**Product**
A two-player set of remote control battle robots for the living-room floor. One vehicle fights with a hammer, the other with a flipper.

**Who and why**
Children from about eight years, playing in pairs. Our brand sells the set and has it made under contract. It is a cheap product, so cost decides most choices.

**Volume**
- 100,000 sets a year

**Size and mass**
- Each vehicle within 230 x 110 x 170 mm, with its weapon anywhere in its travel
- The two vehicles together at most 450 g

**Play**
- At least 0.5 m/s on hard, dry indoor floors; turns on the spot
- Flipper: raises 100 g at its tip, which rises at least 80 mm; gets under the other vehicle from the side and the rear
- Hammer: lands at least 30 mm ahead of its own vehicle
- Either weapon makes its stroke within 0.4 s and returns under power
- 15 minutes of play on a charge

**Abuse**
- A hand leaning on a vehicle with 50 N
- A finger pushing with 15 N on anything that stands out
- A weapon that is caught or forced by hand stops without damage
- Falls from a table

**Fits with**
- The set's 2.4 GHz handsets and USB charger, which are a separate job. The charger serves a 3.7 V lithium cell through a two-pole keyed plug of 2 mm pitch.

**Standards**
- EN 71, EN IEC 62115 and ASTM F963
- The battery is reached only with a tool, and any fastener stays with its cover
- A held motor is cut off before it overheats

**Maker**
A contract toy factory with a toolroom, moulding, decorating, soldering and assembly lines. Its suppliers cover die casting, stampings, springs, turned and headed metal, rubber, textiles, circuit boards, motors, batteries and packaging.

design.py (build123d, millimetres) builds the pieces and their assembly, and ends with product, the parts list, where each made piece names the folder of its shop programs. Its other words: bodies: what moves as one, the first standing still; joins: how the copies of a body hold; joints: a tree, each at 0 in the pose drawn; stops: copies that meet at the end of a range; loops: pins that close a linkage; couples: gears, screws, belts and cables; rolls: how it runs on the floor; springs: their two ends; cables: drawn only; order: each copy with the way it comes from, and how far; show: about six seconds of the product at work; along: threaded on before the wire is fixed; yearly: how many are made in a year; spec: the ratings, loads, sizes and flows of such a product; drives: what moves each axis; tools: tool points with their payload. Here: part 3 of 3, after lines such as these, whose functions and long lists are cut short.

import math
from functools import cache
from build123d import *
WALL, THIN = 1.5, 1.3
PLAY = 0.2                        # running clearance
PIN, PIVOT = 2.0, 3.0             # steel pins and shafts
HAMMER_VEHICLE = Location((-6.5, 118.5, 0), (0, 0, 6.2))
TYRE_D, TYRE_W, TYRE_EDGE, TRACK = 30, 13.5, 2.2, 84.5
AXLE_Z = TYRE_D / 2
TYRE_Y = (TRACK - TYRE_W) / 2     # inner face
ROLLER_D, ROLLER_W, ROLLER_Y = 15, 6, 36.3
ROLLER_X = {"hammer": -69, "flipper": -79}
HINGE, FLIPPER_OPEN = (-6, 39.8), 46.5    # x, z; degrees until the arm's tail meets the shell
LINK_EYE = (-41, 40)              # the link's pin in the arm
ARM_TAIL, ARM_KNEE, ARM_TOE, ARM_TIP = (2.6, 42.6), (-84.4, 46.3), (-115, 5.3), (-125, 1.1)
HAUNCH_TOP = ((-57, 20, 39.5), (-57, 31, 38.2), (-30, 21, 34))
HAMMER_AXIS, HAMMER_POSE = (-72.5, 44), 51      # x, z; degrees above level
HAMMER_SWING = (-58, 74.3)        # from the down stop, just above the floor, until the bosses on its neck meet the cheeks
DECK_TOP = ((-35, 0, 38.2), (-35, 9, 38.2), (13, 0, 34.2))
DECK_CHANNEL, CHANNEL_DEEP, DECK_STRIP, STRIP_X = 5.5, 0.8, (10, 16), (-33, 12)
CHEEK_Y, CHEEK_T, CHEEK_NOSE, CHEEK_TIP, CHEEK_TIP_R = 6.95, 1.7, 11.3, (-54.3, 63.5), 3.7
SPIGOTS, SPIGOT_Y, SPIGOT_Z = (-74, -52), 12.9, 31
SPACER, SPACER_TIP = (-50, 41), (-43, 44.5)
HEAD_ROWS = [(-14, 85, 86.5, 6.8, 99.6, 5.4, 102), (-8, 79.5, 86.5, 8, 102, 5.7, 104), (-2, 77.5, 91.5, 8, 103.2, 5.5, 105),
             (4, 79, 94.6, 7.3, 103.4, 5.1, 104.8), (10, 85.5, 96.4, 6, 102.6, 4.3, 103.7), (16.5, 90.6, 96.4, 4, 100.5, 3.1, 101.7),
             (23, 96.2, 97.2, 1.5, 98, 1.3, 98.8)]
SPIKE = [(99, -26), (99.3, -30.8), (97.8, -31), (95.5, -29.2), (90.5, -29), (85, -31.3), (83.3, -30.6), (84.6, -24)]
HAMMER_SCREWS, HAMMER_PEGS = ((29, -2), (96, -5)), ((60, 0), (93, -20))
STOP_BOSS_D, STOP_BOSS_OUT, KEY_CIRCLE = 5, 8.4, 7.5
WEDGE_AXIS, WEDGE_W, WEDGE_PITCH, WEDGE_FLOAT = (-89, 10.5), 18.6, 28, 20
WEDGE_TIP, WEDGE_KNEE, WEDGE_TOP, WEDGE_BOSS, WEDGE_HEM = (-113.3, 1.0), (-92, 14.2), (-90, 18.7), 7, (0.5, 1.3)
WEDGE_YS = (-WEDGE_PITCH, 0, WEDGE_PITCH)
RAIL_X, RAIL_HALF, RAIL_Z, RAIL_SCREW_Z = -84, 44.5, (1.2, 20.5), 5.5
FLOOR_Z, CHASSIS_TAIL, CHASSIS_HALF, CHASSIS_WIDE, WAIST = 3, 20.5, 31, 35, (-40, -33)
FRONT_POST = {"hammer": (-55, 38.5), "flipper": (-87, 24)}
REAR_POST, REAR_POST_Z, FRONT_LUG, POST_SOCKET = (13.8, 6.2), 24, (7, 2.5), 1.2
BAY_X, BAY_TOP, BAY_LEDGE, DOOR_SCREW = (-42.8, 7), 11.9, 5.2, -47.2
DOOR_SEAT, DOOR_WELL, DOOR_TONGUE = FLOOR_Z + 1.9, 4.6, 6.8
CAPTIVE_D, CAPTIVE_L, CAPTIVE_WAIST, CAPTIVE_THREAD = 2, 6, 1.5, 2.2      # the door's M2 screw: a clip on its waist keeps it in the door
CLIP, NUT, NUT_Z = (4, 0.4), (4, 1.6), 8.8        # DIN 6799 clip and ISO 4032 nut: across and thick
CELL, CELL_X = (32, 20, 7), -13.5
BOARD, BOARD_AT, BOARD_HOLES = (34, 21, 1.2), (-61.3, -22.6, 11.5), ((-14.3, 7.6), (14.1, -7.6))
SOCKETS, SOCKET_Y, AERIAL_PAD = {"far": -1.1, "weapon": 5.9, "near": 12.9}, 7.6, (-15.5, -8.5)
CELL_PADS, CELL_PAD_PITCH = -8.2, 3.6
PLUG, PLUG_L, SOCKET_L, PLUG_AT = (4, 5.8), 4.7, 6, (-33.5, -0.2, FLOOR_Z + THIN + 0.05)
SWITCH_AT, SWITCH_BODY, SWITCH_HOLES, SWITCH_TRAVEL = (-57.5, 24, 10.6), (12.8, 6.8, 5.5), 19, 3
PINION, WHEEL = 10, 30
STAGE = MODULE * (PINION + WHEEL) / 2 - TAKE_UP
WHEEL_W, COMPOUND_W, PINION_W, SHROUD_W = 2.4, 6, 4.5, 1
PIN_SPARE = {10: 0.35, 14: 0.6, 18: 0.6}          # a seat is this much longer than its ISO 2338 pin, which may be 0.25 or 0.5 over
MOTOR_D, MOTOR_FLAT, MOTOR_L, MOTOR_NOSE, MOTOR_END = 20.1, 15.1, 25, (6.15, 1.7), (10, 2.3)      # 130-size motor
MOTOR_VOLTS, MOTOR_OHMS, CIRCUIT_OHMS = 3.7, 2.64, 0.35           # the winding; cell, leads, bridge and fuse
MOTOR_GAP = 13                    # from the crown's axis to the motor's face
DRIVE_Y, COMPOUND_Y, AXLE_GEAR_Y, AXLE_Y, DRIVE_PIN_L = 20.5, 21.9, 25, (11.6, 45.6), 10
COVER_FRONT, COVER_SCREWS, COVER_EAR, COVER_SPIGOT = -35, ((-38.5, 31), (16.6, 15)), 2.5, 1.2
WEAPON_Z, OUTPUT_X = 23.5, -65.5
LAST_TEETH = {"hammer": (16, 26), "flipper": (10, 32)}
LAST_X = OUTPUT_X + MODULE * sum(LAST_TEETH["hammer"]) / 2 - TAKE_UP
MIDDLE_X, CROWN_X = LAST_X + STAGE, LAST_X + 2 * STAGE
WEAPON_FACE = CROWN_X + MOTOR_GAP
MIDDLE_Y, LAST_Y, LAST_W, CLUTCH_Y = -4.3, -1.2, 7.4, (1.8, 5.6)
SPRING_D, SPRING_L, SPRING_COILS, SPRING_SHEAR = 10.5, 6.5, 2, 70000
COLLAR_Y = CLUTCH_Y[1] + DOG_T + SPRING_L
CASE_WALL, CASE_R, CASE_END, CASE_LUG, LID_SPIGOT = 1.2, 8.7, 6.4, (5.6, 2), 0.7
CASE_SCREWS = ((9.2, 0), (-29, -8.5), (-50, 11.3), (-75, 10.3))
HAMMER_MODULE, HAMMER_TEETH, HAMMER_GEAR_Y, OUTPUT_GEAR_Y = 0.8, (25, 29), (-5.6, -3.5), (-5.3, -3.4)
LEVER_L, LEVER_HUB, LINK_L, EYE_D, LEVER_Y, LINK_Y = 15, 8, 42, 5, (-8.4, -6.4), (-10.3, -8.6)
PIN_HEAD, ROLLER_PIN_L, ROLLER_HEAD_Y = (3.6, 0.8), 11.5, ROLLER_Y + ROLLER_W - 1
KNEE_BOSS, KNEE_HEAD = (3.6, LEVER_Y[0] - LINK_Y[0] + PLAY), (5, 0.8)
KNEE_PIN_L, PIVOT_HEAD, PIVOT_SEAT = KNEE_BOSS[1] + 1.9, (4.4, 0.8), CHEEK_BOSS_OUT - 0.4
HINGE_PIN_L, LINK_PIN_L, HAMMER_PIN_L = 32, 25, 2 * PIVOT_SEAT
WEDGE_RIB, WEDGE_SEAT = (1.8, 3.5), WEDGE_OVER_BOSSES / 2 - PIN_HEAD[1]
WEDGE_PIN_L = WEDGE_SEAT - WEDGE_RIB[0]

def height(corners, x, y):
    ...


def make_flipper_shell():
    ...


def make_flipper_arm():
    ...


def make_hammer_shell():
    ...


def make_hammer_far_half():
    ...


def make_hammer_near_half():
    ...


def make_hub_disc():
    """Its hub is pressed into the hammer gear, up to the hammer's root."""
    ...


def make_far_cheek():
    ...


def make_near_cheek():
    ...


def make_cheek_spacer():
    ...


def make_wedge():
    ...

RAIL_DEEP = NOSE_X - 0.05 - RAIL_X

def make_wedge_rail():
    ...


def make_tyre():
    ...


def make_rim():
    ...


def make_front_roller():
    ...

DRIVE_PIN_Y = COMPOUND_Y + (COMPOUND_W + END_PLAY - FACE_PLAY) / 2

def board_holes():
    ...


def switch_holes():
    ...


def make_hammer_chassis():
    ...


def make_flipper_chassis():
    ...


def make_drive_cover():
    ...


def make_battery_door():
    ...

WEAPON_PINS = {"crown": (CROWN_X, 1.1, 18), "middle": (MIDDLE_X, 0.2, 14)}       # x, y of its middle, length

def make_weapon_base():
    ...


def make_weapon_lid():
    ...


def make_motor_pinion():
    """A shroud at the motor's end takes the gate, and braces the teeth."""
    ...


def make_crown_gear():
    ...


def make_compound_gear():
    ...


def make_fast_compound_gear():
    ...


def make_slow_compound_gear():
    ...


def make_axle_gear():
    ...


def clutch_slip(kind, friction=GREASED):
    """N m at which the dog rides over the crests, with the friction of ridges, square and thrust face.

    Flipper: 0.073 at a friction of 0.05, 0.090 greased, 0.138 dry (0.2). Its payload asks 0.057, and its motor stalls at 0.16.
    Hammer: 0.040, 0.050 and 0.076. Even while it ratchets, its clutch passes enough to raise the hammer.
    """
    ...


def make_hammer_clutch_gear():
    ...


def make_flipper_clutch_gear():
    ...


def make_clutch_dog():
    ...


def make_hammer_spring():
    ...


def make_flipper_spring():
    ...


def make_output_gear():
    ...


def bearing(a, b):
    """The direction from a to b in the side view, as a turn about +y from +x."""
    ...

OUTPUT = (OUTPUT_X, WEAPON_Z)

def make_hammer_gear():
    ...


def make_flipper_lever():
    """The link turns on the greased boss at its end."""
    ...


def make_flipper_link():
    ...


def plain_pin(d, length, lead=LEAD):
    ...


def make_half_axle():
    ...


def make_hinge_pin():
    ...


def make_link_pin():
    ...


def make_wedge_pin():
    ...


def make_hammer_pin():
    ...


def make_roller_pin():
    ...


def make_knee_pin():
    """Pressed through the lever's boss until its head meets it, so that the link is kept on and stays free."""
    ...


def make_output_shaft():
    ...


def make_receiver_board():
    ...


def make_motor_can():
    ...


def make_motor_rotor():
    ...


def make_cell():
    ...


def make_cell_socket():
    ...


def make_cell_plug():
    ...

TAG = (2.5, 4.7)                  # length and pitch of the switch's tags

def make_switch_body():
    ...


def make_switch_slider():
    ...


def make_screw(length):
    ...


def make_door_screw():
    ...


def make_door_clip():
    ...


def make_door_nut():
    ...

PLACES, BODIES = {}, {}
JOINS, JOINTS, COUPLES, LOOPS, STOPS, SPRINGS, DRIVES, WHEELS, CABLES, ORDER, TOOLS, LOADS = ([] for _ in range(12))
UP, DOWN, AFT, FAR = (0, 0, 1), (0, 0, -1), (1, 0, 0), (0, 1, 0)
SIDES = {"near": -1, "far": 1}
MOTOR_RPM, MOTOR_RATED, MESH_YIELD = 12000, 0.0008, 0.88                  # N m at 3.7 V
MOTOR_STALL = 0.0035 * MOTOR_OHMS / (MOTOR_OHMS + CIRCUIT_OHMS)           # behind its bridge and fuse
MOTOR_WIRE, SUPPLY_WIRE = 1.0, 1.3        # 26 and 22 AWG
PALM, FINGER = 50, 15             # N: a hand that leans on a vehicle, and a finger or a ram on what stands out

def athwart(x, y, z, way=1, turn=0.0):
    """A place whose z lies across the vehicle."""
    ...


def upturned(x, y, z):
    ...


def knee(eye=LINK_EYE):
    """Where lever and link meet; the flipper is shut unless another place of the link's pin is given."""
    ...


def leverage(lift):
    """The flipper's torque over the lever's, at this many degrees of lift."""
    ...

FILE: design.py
class Vehicle:
    """Lists one vehicle's copies, joints and steps of assembly, from its own coordinates."""

    def __init__(self, kind, where):
        self.kind, self.where, self.steps = kind, where, []
        self.chassis = self.put(f"{kind.title()} chassis", Location())
        self.step(self.chassis, UP if ORDER else None)

    def body(self, name):
        return name if name == "chassis" else f"{self.kind} {name}"

    def point(self, *p):
        return [round(v, 3) for v in (self.where * Pos(*p)).position]

    def way(self, direction):
        return [round(v, 5) for v in (self.where * Pos(*direction)).position - self.where.position]

    def put(self, piece, place, body="chassis"):
        PLACES.setdefault(piece, []).append(self.where * place)
        BODIES.setdefault(self.body(body), []).append(name := f"{piece}-{len(PLACES[piece])}")
        return name

    def move(self, copies, way=None, travel=30):
        copies = [copies] if isinstance(copies, str) else copies
        return {"put": copies, "from": self.way(way), "travel": travel} if way else {"put": copies}

    def step(self, copies, way=None, travel=30):
        self.steps.append(self.move(copies, way, travel))

    def group(self, name, first, *rest):
        self.steps.append({"group": self.body(name), "steps": [self.move(first), *(self.move(*step) for step in rest)]})
        return "@" + self.body(name)

    def hinge(self, name, at, axis=FAR, on="chassis", **more):
        JOINTS.append({"name": self.body(name), "type": "hinge", "on": self.body(on), "moves": self.body(name),
                       "at": self.point(*at), "axis": self.way(axis), **more})

    def mesh(self, follows, drive, ratio, *between):
        COUPLES.append({"follows": self.body(follows), "drive": self.body(drive), "ratio": ratio, "between": list(between)})

    def drive(self, joint, motor, ratio, meshes, slip=1.0):
        gain = ratio * MESH_YIELD ** meshes
        DRIVES.append({"joint": self.body(joint), "by": motor, "rated": round(MOTOR_RATED * gain, 3),
                       "peak": round(min(MOTOR_STALL * gain, slip), 3), "speed": round(MOTOR_RPM * 6 / ratio)})

    def load(self, copy, newtons, way, *at):
        LOADS.append({"on": copy, "newtons": newtons, "way": self.way(way), "at": self.point(*at)})

    def lead(self, colour, *stations, d=MOTOR_WIRE):
        through = [[self.body("chassis"), self.point(*p), self.way(Vector(*way).normalized())] for p, way in stations]
        CABLES.append({"d": d, "finish": f"{colour} plastic", "through": through})

    def motor(self, name, place, spin):
        """A motor with its pinion, as a group."""
        rotor = f"{name} rotor"
        parts = [self.put("Motor can", place), self.put("Motor rotor", place, rotor)]
        pinion = self.put("Motor pinion", place * Pos(0, 0, MOTOR_GAP - 6 - PINION_W) * Rot(0, 0, spin), rotor)
        JOINS.append([pinion, parts[1], "press"])
        self.hinge(rotor, place.position, AFT)
        return parts, pinion, self.group(f"{name} motor", parts, (pinion, tuple(Plane(place).z_dir), 12))

    def wheel_drive(self, side, s):
        """Motor, crown gear, compound gear and axle gear: 27 to 1."""
        wheel, middle, crown_body = f"{side} wheel", f"{side} compound", f"{side} crown"
        out, inward = (0, s, 0), (0, -s, 0)
        axle = self.put("Half axle", athwart(0, s * AXLE_Y[0], AXLE_Z, s), wheel)
        axle_gear = self.put("Axle gear", athwart(0, s * AXLE_GEAR_Y, AXLE_Z, s), wheel)
        rim, tyre = (self.put(piece, athwart(0, s * TYRE_Y, AXLE_Z, s), wheel) for piece in ("Rim", "Tyre"))
        crown = self.put("Crown gear", athwart(0, s * DRIVE_Y, AXLE_Z, s), crown_body)
        compound = self.put("Compound gear", athwart(STAGE, s * COMPOUND_Y, AXLE_Z, s), middle)
        pin = self.put(f"Gear pin {DRIVE_PIN_L}", athwart(STAGE, s * (DRIVE_PIN_Y - DRIVE_PIN_L / 2), AXLE_Z, s))
        JOINS.extend([[axle_gear, axle, "press"], [rim, axle, "press"]])
        JOINS.append([tyre, rim, "press"])        # the tyre is stretched over the rim by hand
        for name, x, y in ((wheel, 0, TRACK / 2), (middle, STAGE, COMPOUND_Y), (crown_body, 0, DRIVE_Y)):
            self.hinge(name, (x, s * y, AXLE_Z))
        parts, pinion, motor = self.motor(side, Plane((-MOTOR_GAP, s * DRIVE_Y, AXLE_Z), x_dir=UP, z_dir=AFT).location, 90)
        self.step(self.group(f"{side} train", axle, (axle_gear, inward, 22), (crown, inward, 16), (rim, out, 18), (tyre, out, 16),
                             (self.group(f"{side} layshaft", compound, (pin, inward, 12)), AFT, 20), (motor, (-1, 0, 0), 10)), UP)
        WHEELS.append([self.body(wheel), tyre])
        self.mesh(middle, wheel, -WHEEL / PINION, compound, axle_gear)
        self.mesh(crown_body, middle, -WHEEL / PINION, crown, compound)
        self.mesh(f"{side} rotor", crown_body, -s * WHEEL / PINION, pinion, crown)
        self.drive(wheel, parts, (WHEEL / PINION) ** 3, 3)

    def roller(self, side, s):
        x, z, name = ROLLER_X[self.kind], ROLLER_D / 2, f"{side} roller"
        self.step(roller := self.put("Front roller", athwart(x, s * ROLLER_Y, z, s), name), (0, s, 0), 10)
        WHEELS.append([self.body(name), roller])
        self.step(pin := self.put("Roller pin", athwart(x, s * ROLLER_HEAD_Y, z, s)), (0, s, 0), 14)
        JOINS.append([pin, self.chassis, "press"])
        self.hinge(name, (x, s * ROLLER_Y, z))

    def running_gear(self):
        for side, s in SIDES.items():
            self.wheel_drive(side, s)
            self.roller(side, s)
        self.step(self.put("Drive cover", Location()), UP)
        self.step([self.put("Screw 6.5", Pos(x, s * y, AXLE_Z + COVER_EAR)) for x, y in COVER_SCREWS for s in (-1, 1)], UP, 20)

    def electrics(self):
        self.step(nut := self.put("Door nut", Pos(DOOR_SCREW, 0, NUT_Z)), UP)
        JOINS.append([nut, self.chassis, "press"])
        self.step([self.put("Switch body", Pos(SWITCH_AT)), self.put("Switch slider", Pos(SWITCH_AT) * Pos(SWITCH_TRAVEL / 2, 0, 0), "switch")], UP)
        JOINTS.append({"name": self.body("switch"), "type": "slide", "on": self.body("chassis"), "moves": self.body("switch"),
                       "at": self.point(*SWITCH_AT), "axis": self.way(AFT), "range": [-SWITCH_TRAVEL, 0]})
        self.step([self.put("Screw 6.5", Pos(x, y, SWITCH_AT[2] + 0.5)) for x, y in switch_holes()], UP, 20)
        self.step(self.put("Receiver board", Pos(BOARD_AT)), UP)
        self.step([self.put("Screw 6.5", Pos(x, y, BOARD_AT[2] + BOARD[2])) for x, y in board_holes()], UP, 20)

    def weapon_gearbox(self, piece, turn):
        """Motor, crown gear, two compound gears, slip clutch and output shaft; gives the piece on the shaft's end."""
        kind, z, near = self.kind, WEAPON_Z, (0, -1, 0)
        small, large = LAST_TEETH[kind]
        self.step(self.put("Weapon base", Location()), UP)
        shaft, end = self.put("Output shaft", athwart(OUTPUT_X, 0, z), "output"), self.put(piece, athwart(OUTPUT_X, 0, z, turn=turn), "output")
        gear, dog, spring = (self.put(name, athwart(OUTPUT_X, y, z), "output") for name, y in (
            (f"{kind.title()} clutch gear", CLUTCH_Y[0]), ("Clutch dog", CLUTCH_Y[1]), (f"{kind.title()} spring", COLLAR_Y - SPRING_L)))
        JOINS.append([end, shaft, "press"])
        SPRINGS.append({"copy": spring, "from": [self.body("output"), self.point(OUTPUT_X, COLLAR_Y - SPRING_L, z)],
                        "to": [self.body("output"), self.point(OUTPUT_X, COLLAR_Y, z)]})
        self.hinge("output", (OUTPUT_X, 0, z))
        stack = [(copy, near, 20) for copy in (spring, dog, gear, end)]       # square, ridges and the sleeve's end are greased first
        if kind == "flipper":
            x, high = knee()
            link = self.put("Flipper link", athwart(x, 0, high, turn=bearing((x, high), LINK_EYE)), "link")
            pin = self.put("Knee pin", athwart(x, LEVER_Y[0] - KNEE_BOSS[1], high, -1), "output")
            JOINS.append([pin, end, "press"])
            self.hinge("link", (x, sum(LINK_Y) / 2, high), on="output")
            stack += [(link, near, 10), (pin, near, 10)]
        train = {"last": self.put("Slow compound gear" if small == PINION else "Fast compound gear", athwart(LAST_X, LAST_Y, z), "last gear"),
                 "middle": self.put("Compound gear", athwart(MIDDLE_X, MIDDLE_Y, z), "middle gear"),
                 "crown": self.put("Crown gear", athwart(CROWN_X, 0, z, -1), "crown gear")}
        self.hinge("last gear", (LAST_X, 0, z))
        stack.append((train["last"], AFT, 10))
        for name, way in (("middle", near), ("crown", FAR)):
            x, y, length = WEAPON_PINS[name]
            self.hinge(f"{name} gear", (x, 0, z))
            pin = self.put(f"Gear pin {length}", athwart(x, y - length / 2, z))
            stack.append((self.group(f"{name} shaft", train[name], (pin, way, 20)), AFT, 10))
        parts, pinion, motor = self.motor("weapon", Plane((WEAPON_FACE, 0, z), x_dir=FAR, z_dir=(-1, 0, 0)).location, 0)
        self.step(self.group("weapon train", shaft, *stack, (motor, AFT, 10)), UP, 40)
        self.mesh("last gear", "output", -large / small, train["last"], gear)
        self.mesh("middle gear", "last gear", -WHEEL / PINION, train["middle"], train["last"])
        self.mesh("crown gear", "middle gear", -WHEEL / PINION, train["crown"], train["middle"])
        self.mesh("weapon rotor", "crown gear", -WHEEL / PINION, pinion, train["crown"])
        self.step(self.put("Weapon lid", Location()), UP)
        self.step([self.put("Screw 9.5", Pos(x, y, z + CASE_LUG[1])) for x, y in CASE_SCREWS], UP, 20)
        return end, parts, (WHEEL / PINION) ** 3 * large / small

    def close_shell(self, shell):
        self.step(shell, UP, 50)
        seats = (("Screw 9.5", FRONT_POST[self.kind], AXLE_Z - FRONT_LUG[1]), ("Screw 6.5", REAR_POST, REAR_POST_Z - WALL))
        self.step([self.put(screw, upturned(x, s * y, z)) for screw, (x, y), z in seats for s in (-1, 1)], DOWN)

    def battery(self):
        self.step(self.put("Cell", Pos(CELL_X, 0, FLOOR_Z + THIN + 0.05)), DOWN, 20)
        self.step([self.put("Cell socket", Pos(PLUG_AT)), self.put("Cell plug", Pos(PLUG_AT))], DOWN, 20)
        door = self.group("door", self.put("Battery door", Location()), (self.put("Door screw", upturned(DOOR_SCREW, 0, DOOR_SEAT)), DOWN, 10),
                          (self.put("Door clip", Pos(DOOR_SCREW, 0, DOOR_SEAT + THIN + 0.1)), (-1, 0, 0), 6))
        self.steps.append({"put": [door], "path": [self.way((-1.05, 0, -0.1)), self.way((0, 0, -15))],
                           "turn": {"at": self.point(BAY_LEDGE, 0, FLOOR_Z + WALL), "axis": self.way(FAR), "angle": -11}})

    def wiring(self):
        fore, near = (-1, 0, 0), (0, -1, 0)
        y, top = BOARD_AT[1] + SOCKET_Y, BOARD_AT[2] + BOARD[2]
        back, end = -MOTOR_GAP - MOTOR_L, WEAPON_FACE + MOTOR_L
        tag, (plug_x, plug_y, plug_z) = SWITCH_AT[2] + SWITCH_BODY[2] + TAG[0], PLUG_AT
        turn = 3 * SUPPLY_WIRE

        def socket(name, pole):
            x = BOARD_AT[0] + SOCKETS[name] + pole
            return [((x, y, top + 6.5), DOWN), ((x, y, top), DOWN)]

        def crossing(x, z):
            """Across the nose, ahead of the flipper's lever, and up over the board's corner."""
            return [((x + 5.5, 8, z), (-0.35, -1, 0)), ((x, -2.5, z), near), ((x, -7.3, z + 4.3), UP)]

        def cell_pad(pole):
            x, lane = BOARD_AT[0] + CELL_PADS + pole * CELL_PAD_PITCH / 2, -75.2 + 0.8 * pole
            return [*crossing(lane, 9.2), ((lane + 1, -11.2, top + 6.5), (0.5, -1, 0.3)), ((x, y, top + 2.5), DOWN), ((x, y, top), DOWN)]

        def pigtail(pole):
            """From the socket round the bay, with the slack that lets it hang out of the door, and through the bay's window."""
            z, lane, side = plug_z + PLUG[1] / 2 - pole, plug_x - 2 * turn, plug_y - SOCKET_L
            return [((plug_x, side, z), near), ((plug_x - turn, side - turn, z), fore), ((lane, side, z), FAR), ((lane, 3, z), FAR),
                    ((lane - turn, 3 + turn, z), fore), ((-51, 3 + turn, z), fore)]

        for pole, colour in ((-1, "red"), (1, "black")):
            z = plug_z + PLUG[1] / 2 - pole
            self.lead(colour, ((CELL_X - CELL[0] / 2, plug_y + PLUG_L + turn, z), fore), ((plug_x, plug_y + PLUG_L, z), near), d=SUPPLY_WIRE)
            self.lead(colour, ((back, -DRIVE_Y + 2.5 * -pole, AXLE_Z + 7.5), fore), ((-44 + pole / 2, -18.5 - 1.5 * pole, 23), (-1, 0.7, 0)), *socket("near", pole))
            x = BOARD_AT[0] + SOCKETS["far"] + pole
            self.lead(colour, ((back, DRIVE_Y + 2.5 * pole, AXLE_Z + 7), fore), ((-46, 17.6 + 0.6 * pole, 17.5), (-1, -0.1, -0.9)),
                      ((-58, 16.5 + 0.6 * pole, 12.5), (-1, -0.1, -0.15)), *crossing(-75.2 + 0.6 * pole, 11)[:2],
                      ((-75.2 + 0.6 * pole, -5.9, 14.3), (0, -0.2, 1)), ((-75.2 + 0.6 * pole, -8.5, 20.5), (0.1, -0.8, 1)),
                      ((x - 4, y, top + 10.2 + 0.6 * pole), AFT), *socket("far", pole))
            lane, high = -13.9 - 0.7 * pole, AXLE_Z + MOTOR_D / 2 + 2.4
            self.lead(colour, ((end, 6.5 * pole, high), AFT), *([((end + 4.6, 2, high + 0.9), near)] if pole > 0 else []),
                      ((end + 4 + 0.6 * pole, -10, high), near), ((end, lane, high), fore), ((back, lane, high), fore),
                      ((-50, y + 0.6 * pole, high - 1.2), (-1, 0, -0.4)), *socket("weapon", pole))
        x, lane = SWITCH_AT[:2]
        self.lead("red", *pigtail(-1), ((-55.5, 11.5, 8.3), (-0.1, 1, 0)), ((-54.5, 18.9, 14.5), (0.1, 0.15, 1)),
                  ((x + TAG[1], 21.5, tag + 3.2), FAR), ((x + TAG[1], lane, tag), DOWN), d=SUPPLY_WIRE)
        self.lead("red", ((x, lane, tag), UP), ((x - 4, lane - 1.5, tag + 3.8), (-1, -0.5, 0)), ((-66, 19, 14.5), (-0.2, -0.3, -1)), *cell_pad(-1), d=SUPPLY_WIRE)
        self.lead("black", *pigtail(1), ((-62, 6.5, 7), (-1, -0.1, 0.1)), *cell_pad(1)[1:], d=SUPPLY_WIRE)
        x, y = BOARD_AT[0] + AERIAL_PAD[0], BOARD_AT[1] + AERIAL_PAD[1]
        self.lead("white", ((x, y, top), UP), ((x + 4, y, top + 8), AFT), ((x + 24, y, top + 8), AFT), d=0.8)


def flipper_vehicle():
    v = Vehicle("flipper", Location())
    v.running_gear()
    v.electrics()
    _, motor, ratio = v.weapon_gearbox("Flipper lever", bearing(OUTPUT, knee()))
    v.close_shell(shell := v.put("Flipper shell", Location()))
    v.step(arm := v.put("Flipper arm", Location(), "arm"), UP)
    v.step(pin := v.put("Hinge pin", athwart(HINGE[0], HINGE_PIN_L / 2, HINGE[1], -1)), FAR, 38)
    v.step(eye := v.put("Link pin", athwart(LINK_EYE[0], -LINK_PIN_L / 2, LINK_EYE[1]), "arm"), (0, -1, 0), 26)
    JOINS.extend([[pin, shell, "press"], [eye, arm, "press"]])
    v.hinge("arm", (HINGE[0], 0, HINGE[1]), range=[0, FLIPPER_OPEN])
    STOPS.extend({"joint": v.body("arm"), "at": at, "between": [arm, shell]} for at in (0, FLIPPER_OPEN))
    LOOPS.append({"between": [v.body("link"), v.body("arm")], "at": v.point(LINK_EYE[0], sum(LINK_Y) / 2, LINK_EYE[1]), "axis": v.way(FAR)})
    least = min(leverage(lift) for lift in range(int(FLIPPER_OPEN)))
    v.drive("arm", motor, ratio * least, 4, slip=clutch_slip("flipper") * least)
    TOOLS.append({"on": arm, "at": v.point(ARM_TIP[0], 0, ARM_TIP[1]), "payload_kg": 0.1})       # one edge of the opponent
    LOADS.append({"joint": v.body("arm"), "newtons": FINGER})
    v.load(shell, PALM, DOWN, -45, -25, height(HAUNCH_TOP, -45, 25))
    return v


def hammer_vehicle():
    v = Vehicle("hammer", HAMMER_VEHICLE)
    v.running_gear()
    v.electrics()
    output, motor, ratio = v.weapon_gearbox("Output gear", bearing(OUTPUT, HAMMER_AXIS))
    x, z = HAMMER_AXIS
    cheeks = [v.put("Near cheek", Location()), v.put("Far cheek", Location())]
    spacer = v.put("Cheek spacer", athwart(SPACER[0], 0, SPACER[1], -1))
    mast = v.group("mast", spacer, (cheeks[0], (0, -1, 0), 8), (cheeks[1], FAR, 8))
    screws = [v.put("Screw 6.5", upturned(at, s * SPIGOT_Y, SPIGOT_Z - THIN)) for at in SPIGOTS for s in (-1, 1)]
    v.close_shell(v.group("top", shell := v.put("Hammer shell", Location()), (mast, UP, 15), (screws, DOWN)))

    root = athwart(x, 0, z, turn=HAMMER_POSE - 180)
    near, far, gear = (v.put(piece, root, "arm") for piece in ("Hammer near half", "Hammer far half", "Hammer gear"))
    disc = v.put("Hub disc", athwart(x, PLAY - CHEEK_Y, z), "arm")
    screws = [v.put(size, root * Pos(*at, seat), "arm") for size, at, seat in zip(("Screw 16", "Screw 6.5"), HAMMER_SCREWS, (STOP_BOSS_OUT, WALL))]
    arm = v.group("hammer", near, (far, FAR, 10), (screws, FAR, 20), (gear, (0, -1, 0), 10), (disc, (0, -1, 0), 10))
    JOINS.extend([[gear, near, "press"], [disc, gear, "press"]])
    v.step(arm, tuple(Vector(x - OUTPUT_X, 0, z - WEAPON_Z).normalized()), 40)
    v.step(pin := v.put("Hammer pin", athwart(x, -PIVOT_SEAT, z, -1)), (0, -1, 0), 26)
    JOINS.extend([pin, plate, "press"] for plate in cheeks)
    v.hinge("arm", (x, 0, z), range=list(HAMMER_SWING))
    STOPS.extend({"joint": v.body("arm"), "at": HAMMER_SWING[1], "between": list(pair)} for pair in zip((near, far), cheeks))
    STOPS.append({"joint": v.body("arm"), "at": HAMMER_SWING[0], "between": [far, cheeks[1]]})
    last = HAMMER_TEETH[1] / HAMMER_TEETH[0]
    v.mesh("output", "arm", -last, output, gear)
    v.drive("arm", motor, ratio * last, 5, slip=clutch_slip("hammer") * last * MESH_YIELD)
    face = (root * Pos(*SPIKE[3])).position
    TOOLS.append({"on": near, "at": v.point(*face), "payload_kg": 0})       # it strikes, and carries nothing
    LOADS.append({"joint": v.body("arm"), "newtons": FINGER})
    v.load(near, FINGER, FAR, *(root * Pos(*HAMMER_SCREWS[1], -HEAD_ROWS[2][3])).position)
    v.load(shell, PALM, DOWN, -15, 0, height(DECK_TOP, -15, 0) - CHANNEL_DEEP)

    rail = v.put("Wedge rail", Plane((RAIL_X + RAIL_DEEP, 0, 0), x_dir=(0, -1, 0), z_dir=(-1, 0, 0)).location)
    v.step(rail, (-1, 0, 0), 15)
    v.step([v.put("Screw 9.5", Plane((RAIL_X, y, RAIL_SCREW_Z), z_dir=(-1, 0, 0)).location) for y in WEDGE_YS], (-1, 0, 0), 20)
    for name, s in (("middle wedge", 0), ("near wedge", -1), ("far wedge", 1)):
        v.step(wedge := v.put("Wedge", Pos(0, s * WEDGE_PITCH, 0), name), (-1, 0, 0), 15)
        for way in (-1, 1):
            pin = v.put("Wedge pin", athwart(WEDGE_AXIS[0], s * WEDGE_PITCH + way * WEDGE_SEAT, WEDGE_AXIS[1], way), name)
            v.step(pin, (0, way, 0), WEDGE_PIN_L + PIN_HEAD[1] + PLAY)
            JOINS.append([pin, wedge, "press"])
        v.hinge(name, (WEDGE_AXIS[0], s * WEDGE_PITCH, WEDGE_AXIS[1]), range=[0, WEDGE_FLOAT])
        STOPS.extend({"joint": v.body(name), "at": at, "between": [wedge, rail]} for at in (0, WEDGE_FLOAT))
    v.load(BODIES[v.body("middle wedge")][0], FINGER, AFT, WEDGE_TIP[0], 0, WEDGE_TIP[1])
    return v


# Supply, in each vehicle: one 3.7 V rail from the cell (7.5 A, cut off above 7 A), through its plug (9 A), the slide switch (6 A)
# and 22 AWG leads to the pads J1 and J6; the receiver U1 takes it through an RC filter. Three MOSFET bridges (Q1 to Q12, 5 A each) feed
# the far, the weapon and the near motor through the resettable fuses F1 to F3, the sockets J2 to J4 (2 A) and 26 AWG leads.
# A motor starts with 1.4 A at the most, all three with 4.2 A. The controller brakes a motor for 60 ms before it reverses it;
# even without that, both wheels reversed and the weapon fired take 5.8 A. In play a tyre spins at 0.45 A, and the weapon gets
# pulses of 0.4 s. A motor that is held takes 1.2 A, and its fuse (holds 0.5 A, trips at 1 A) cuts it off within seconds.
# The switch, the cell's cut-off and a lost-signal timeout stop the drives. The white wire with a free end is the aerial.
# To charge, the door is opened: cell, plug and socket drop out on their leads, and the plug goes onto the set's USB charger.
# The set's two handsets and that charger are left out
for build in (flipper_vehicle, hammer_vehicle):
    vehicle = build()
    vehicle.battery()
    vehicle.wiring()
    ORDER += vehicle.steps


def copies(piece, shape):
    return [place * shape for place in PLACES[piece]]


if __name__ == "__main__":
    assembly = Compound(children=[
        *copies("Flipper chassis", make_flipper_chassis()),  # Flipper chassis
        *copies("Flipper shell", make_flipper_shell()),  # Flipper shell
        *copies("Flipper arm", make_flipper_arm()),  # Flipper arm
        *copies("Flipper lever", make_flipper_lever()),  # Flipper lever
        *copies("Flipper link", make_flipper_link()),  # Flipper link
        *copies("Knee pin", make_knee_pin()),  # Knee pin
        *copies("Hammer chassis", make_hammer_chassis()),  # Hammer chassis

        *copies("Hammer shell", make_hammer_shell()),  # Hammer shell
        *copies("Hammer near half", make_hammer_near_half()),  # Hammer near half
        *copies("Hammer far half", make_hammer_far_half()),  # Hammer far half
        *copies("Hammer gear", make_hammer_gear()),  # Hammer gear
        *copies("Hub disc", make_hub_disc()),  # Hub disc
        *copies("Near cheek", make_near_cheek()),  # Near cheek
        *copies("Far cheek", make_far_cheek()),  # Far cheek
        *copies("Cheek spacer", make_cheek_spacer()),  # Cheek spacer
        *copies("Output gear", make_output_gear()),  # Output gear
        *copies("Wedge rail", make_wedge_rail()),  # Wedge rail
        *copies("Wedge", make_wedge()),  # Wedge
        *copies("Tyre", make_tyre()),  # Tyre
        *copies("Rim", make_rim()),  # Rim
        *copies("Half axle", make_half_axle()),  # Half axle
        *copies("Front roller", make_front_roller()),  # Front roller
        *copies("Roller pin", make_roller_pin()),  # Roller pin
        *copies("Drive cover", make_drive_cover()),  # Drive cover
        *copies("Battery door", make_battery_door()),  # Battery door
        *copies("Weapon base", make_weapon_base()),  # Weapon base
        *copies("Weapon lid", make_weapon_lid()),  # Weapon lid
        *copies("Motor pinion", make_motor_pinion()),  # Motor pinion
        *copies("Crown gear", make_crown_gear()),  # Crown gear
        *copies("Compound gear", make_compound_gear()),  # Compound gear
        *copies("Fast compound gear", make_fast_compound_gear()),  # Fast compound gear
        *copies("Slow compound gear", make_slow_compound_gear()),  # Slow compound gear
        *copies("Axle gear", make_axle_gear()),  # Axle gear
        *copies("Hammer clutch gear", make_hammer_clutch_gear()),  # Hammer clutch gear
        *copies("Flipper clutch gear", make_flipper_clutch_gear()),  # Flipper clutch gear
        *copies("Clutch dog", make_clutch_dog()),  # Clutch dog
        *copies("Hammer spring", make_hammer_spring()),  # Hammer spring
        *copies("Flipper spring", make_flipper_spring()),  # Flipper spring
        *copies("Output shaft", make_output_shaft()),  # Output shaft
        *copies("Hinge pin", make_hinge_pin()),  # Hinge pin
        *copies("Link pin", make_link_pin()),  # Link pin
        *copies("Hammer pin", make_hammer_pin()),  # Hammer pin
        *copies("Wedge pin", make_wedge_pin()),  # Wedge pin
        *copies("Receiver board", make_receiver_board()),  # Receiver board
        *copies("Motor can", make_motor_can()),  # Motor can
        *copies("Motor rotor", make_motor_rotor()),  # Motor rotor
        *copies("Cell", make_cell()),  # Cell
        *copies("Cell socket", make_cell_socket()),  # Cell socket
        *copies("Cell plug", make_cell_plug()),  # Cell plug
        *copies("Door screw", make_door_screw()),  # Door screw
        *copies("Door clip", make_door_clip()),  # Door clip
        *copies("Door nut", make_door_nut()),  # Door nut
        *copies("Switch body", make_switch_body()),  # Switch body
        *copies("Switch slider", make_switch_slider()),  # Switch slider
        *copies("Gear pin 10", plain_pin(PIN, 10, 0.2)),  # Gear pin 10
        *copies("Gear pin 14", plain_pin(PIN, 14, 0.2)),  # Gear pin 14
        *copies("Gear pin 18", plain_pin(PIN, 18, 0.2)),  # Gear pin 18
        *copies("Screw 6.5", make_screw(6.5)),  # Screw 6.5
        *copies("Screw 9.5", make_screw(9.5)),  # Screw 9.5
        *copies("Screw 16", make_screw(16)),  # Screw 16
    ])


def made(material, finish, *names):
    return {name: {"folder": name.lower().replace(" ", "_"), "material": material, "finish": finish} for name in names}


MOTOR = "130 DC motor 3.7 V 12000 rpm, with knurled shaft and 100 nF capacitor"
SWITCH = "panel slide switch 1P2T, 6 A at 12 V DC, screws 19 apart, knob 8 long"
CONNECTOR = "two-pole keyed nylon wire-to-wire connector, plug and socket, 2 mm pitch, 9 A"
product = {
    "name": "Two-player battle robot set: hammer vehicle and flipper vehicle",
    "yearly": 100000,
    "pieces": {
        **made("ABS", "#b9bbbe plastic", "Flipper shell", "Flipper arm", "Hammer shell", "Hammer near half", "Hammer far half",
               "Hub disc", "Near cheek", "Far cheek"),
        **made("ABS", "#8a9197 plastic", "Wedge", "Wedge rail"),
        **made("ABS", "black plastic", "Flipper chassis", "Hammer chassis", "Drive cover", "Battery door", "Weapon base", "Weapon lid",
               "Cheek spacer", "Rim"),
        **made("TPE", "#262d38 plastic", "Tyre"),
        **made("acetal (POM)", "black plastic", "Front roller", "Hammer gear", "Output gear", "Flipper lever", "Flipper link"),
        **made("acetal (POM)", "white plastic", "Motor pinion", "Crown gear", "Compound gear", "Fast compound gear",
               "Slow compound gear", "Axle gear", "Hammer clutch gear", "Flipper clutch gear"),
        **made("PA6", "white plastic", "Clutch dog"),
        **made("bolt steel 23MnB4", "zinc steel", "Half axle"),
        **made("cold-heading steel C10C", "zinc steel", "Output shaft", "Roller pin", "Knee pin",
               "Hinge pin", "Link pin", "Hammer pin", "Wedge pin"),
        **made("stainless steel 304", "stainless steel", "Hammer spring", "Flipper spring"),
        **made("FR4", "green plastic", "Receiver board"),
        "Motor can": {"bought": MOTOR, "finish": "zinc steel", "material": "mild steel S235", "grams": 12},
        "Motor rotor": {"bought": MOTOR, "finish": "steel", "material": "mild steel S235", "grams": 5},
        "Cell": {"bought": "lithium polymer cell 702030, 3.7 V 300 mAh 25 C, with 7 A protection board, thermistor and leads", "finish": "aluminium", "grams": 8.5},
        **{name: {"bought": CONNECTOR, "finish": "white plastic", "material": "PA6", "grams": 0.2} for name in ("Cell socket", "Cell plug")},
        "Door screw": {"bought": "captive pan head screw M2x6 with waisted shank, cross recess", "finish": "zinc steel",
                       "material": "cold-heading steel C10C", "grams": 0.2,
                       "threads": [{"male": True, "d": CAPTIVE_D, "pitch": 0.4, "from": [0, 0, CAPTIVE_THREAD - CAPTIVE_L], "to": [0, 0, -CAPTIVE_L]}]},
        "Door clip": {"bought": f"DIN6799 {CAPTIVE_WAIST}"},
        "Door nut": {"bought": f"ISO4032 M{CAPTIVE_D}"},
        "Switch body": {"bought": SWITCH, "finish": "zinc steel", "grams": 1.3},
        "Switch slider": {"bought": SWITCH, "finish": "black plastic", "grams": 0.1},
        **{f"Gear pin {length}": {"bought": f"ISO2338 2x{length}"} for length in PIN_SPARE},
        **{f"Screw {length}": {"bought": f"TAPPING 2.2x{length}"} for length in (6.5, 9.5, 16)},
    },
    "bodies": BODIES, "joins": JOINS, "joints": JOINTS, "couples": COUPLES, "loops": LOOPS, "stops": STOPS,
    "springs": SPRINGS, "drives": DRIVES, "cables": CABLES, "order": ORDER, "tools": TOOLS,
    "rolls": {"along": [-1, 0, 0], "wheels": WHEELS},
    "show": [{"move": {"roll": 120, "hammer arm": HAMMER_SWING[1]}, "seconds": 1.5},
             {"move": {"hammer arm": HAMMER_SWING[0]}, "seconds": 0.5},
             {"move": {"flipper arm": FLIPPER_OPEN}, "seconds": 0.6},
             {"move": {"hammer arm": HAMMER_SWING[1], "flipper arm": 0}, "seconds": 0.8},
             {"move": {"hammer arm": HAMMER_SWING[0], "flipper arm": FLIPPER_OPEN}, "seconds": 0.6},
             {"move": {"roll": 60, "hammer arm": 0, **{wedge: WEDGE_FLOAT for wedge in BODIES if wedge.endswith("wedge")}}, "seconds": 1},
             {"move": {"roll": 0, "flipper arm": 0, **{wedge: 0 for wedge in BODIES if wedge.endswith("wedge")}}, "seconds": 1}],
    "spec": {"grams": 380, "volts": MOTOR_VOLTS, "run_hours": 0.25, "loads": LOADS},
}
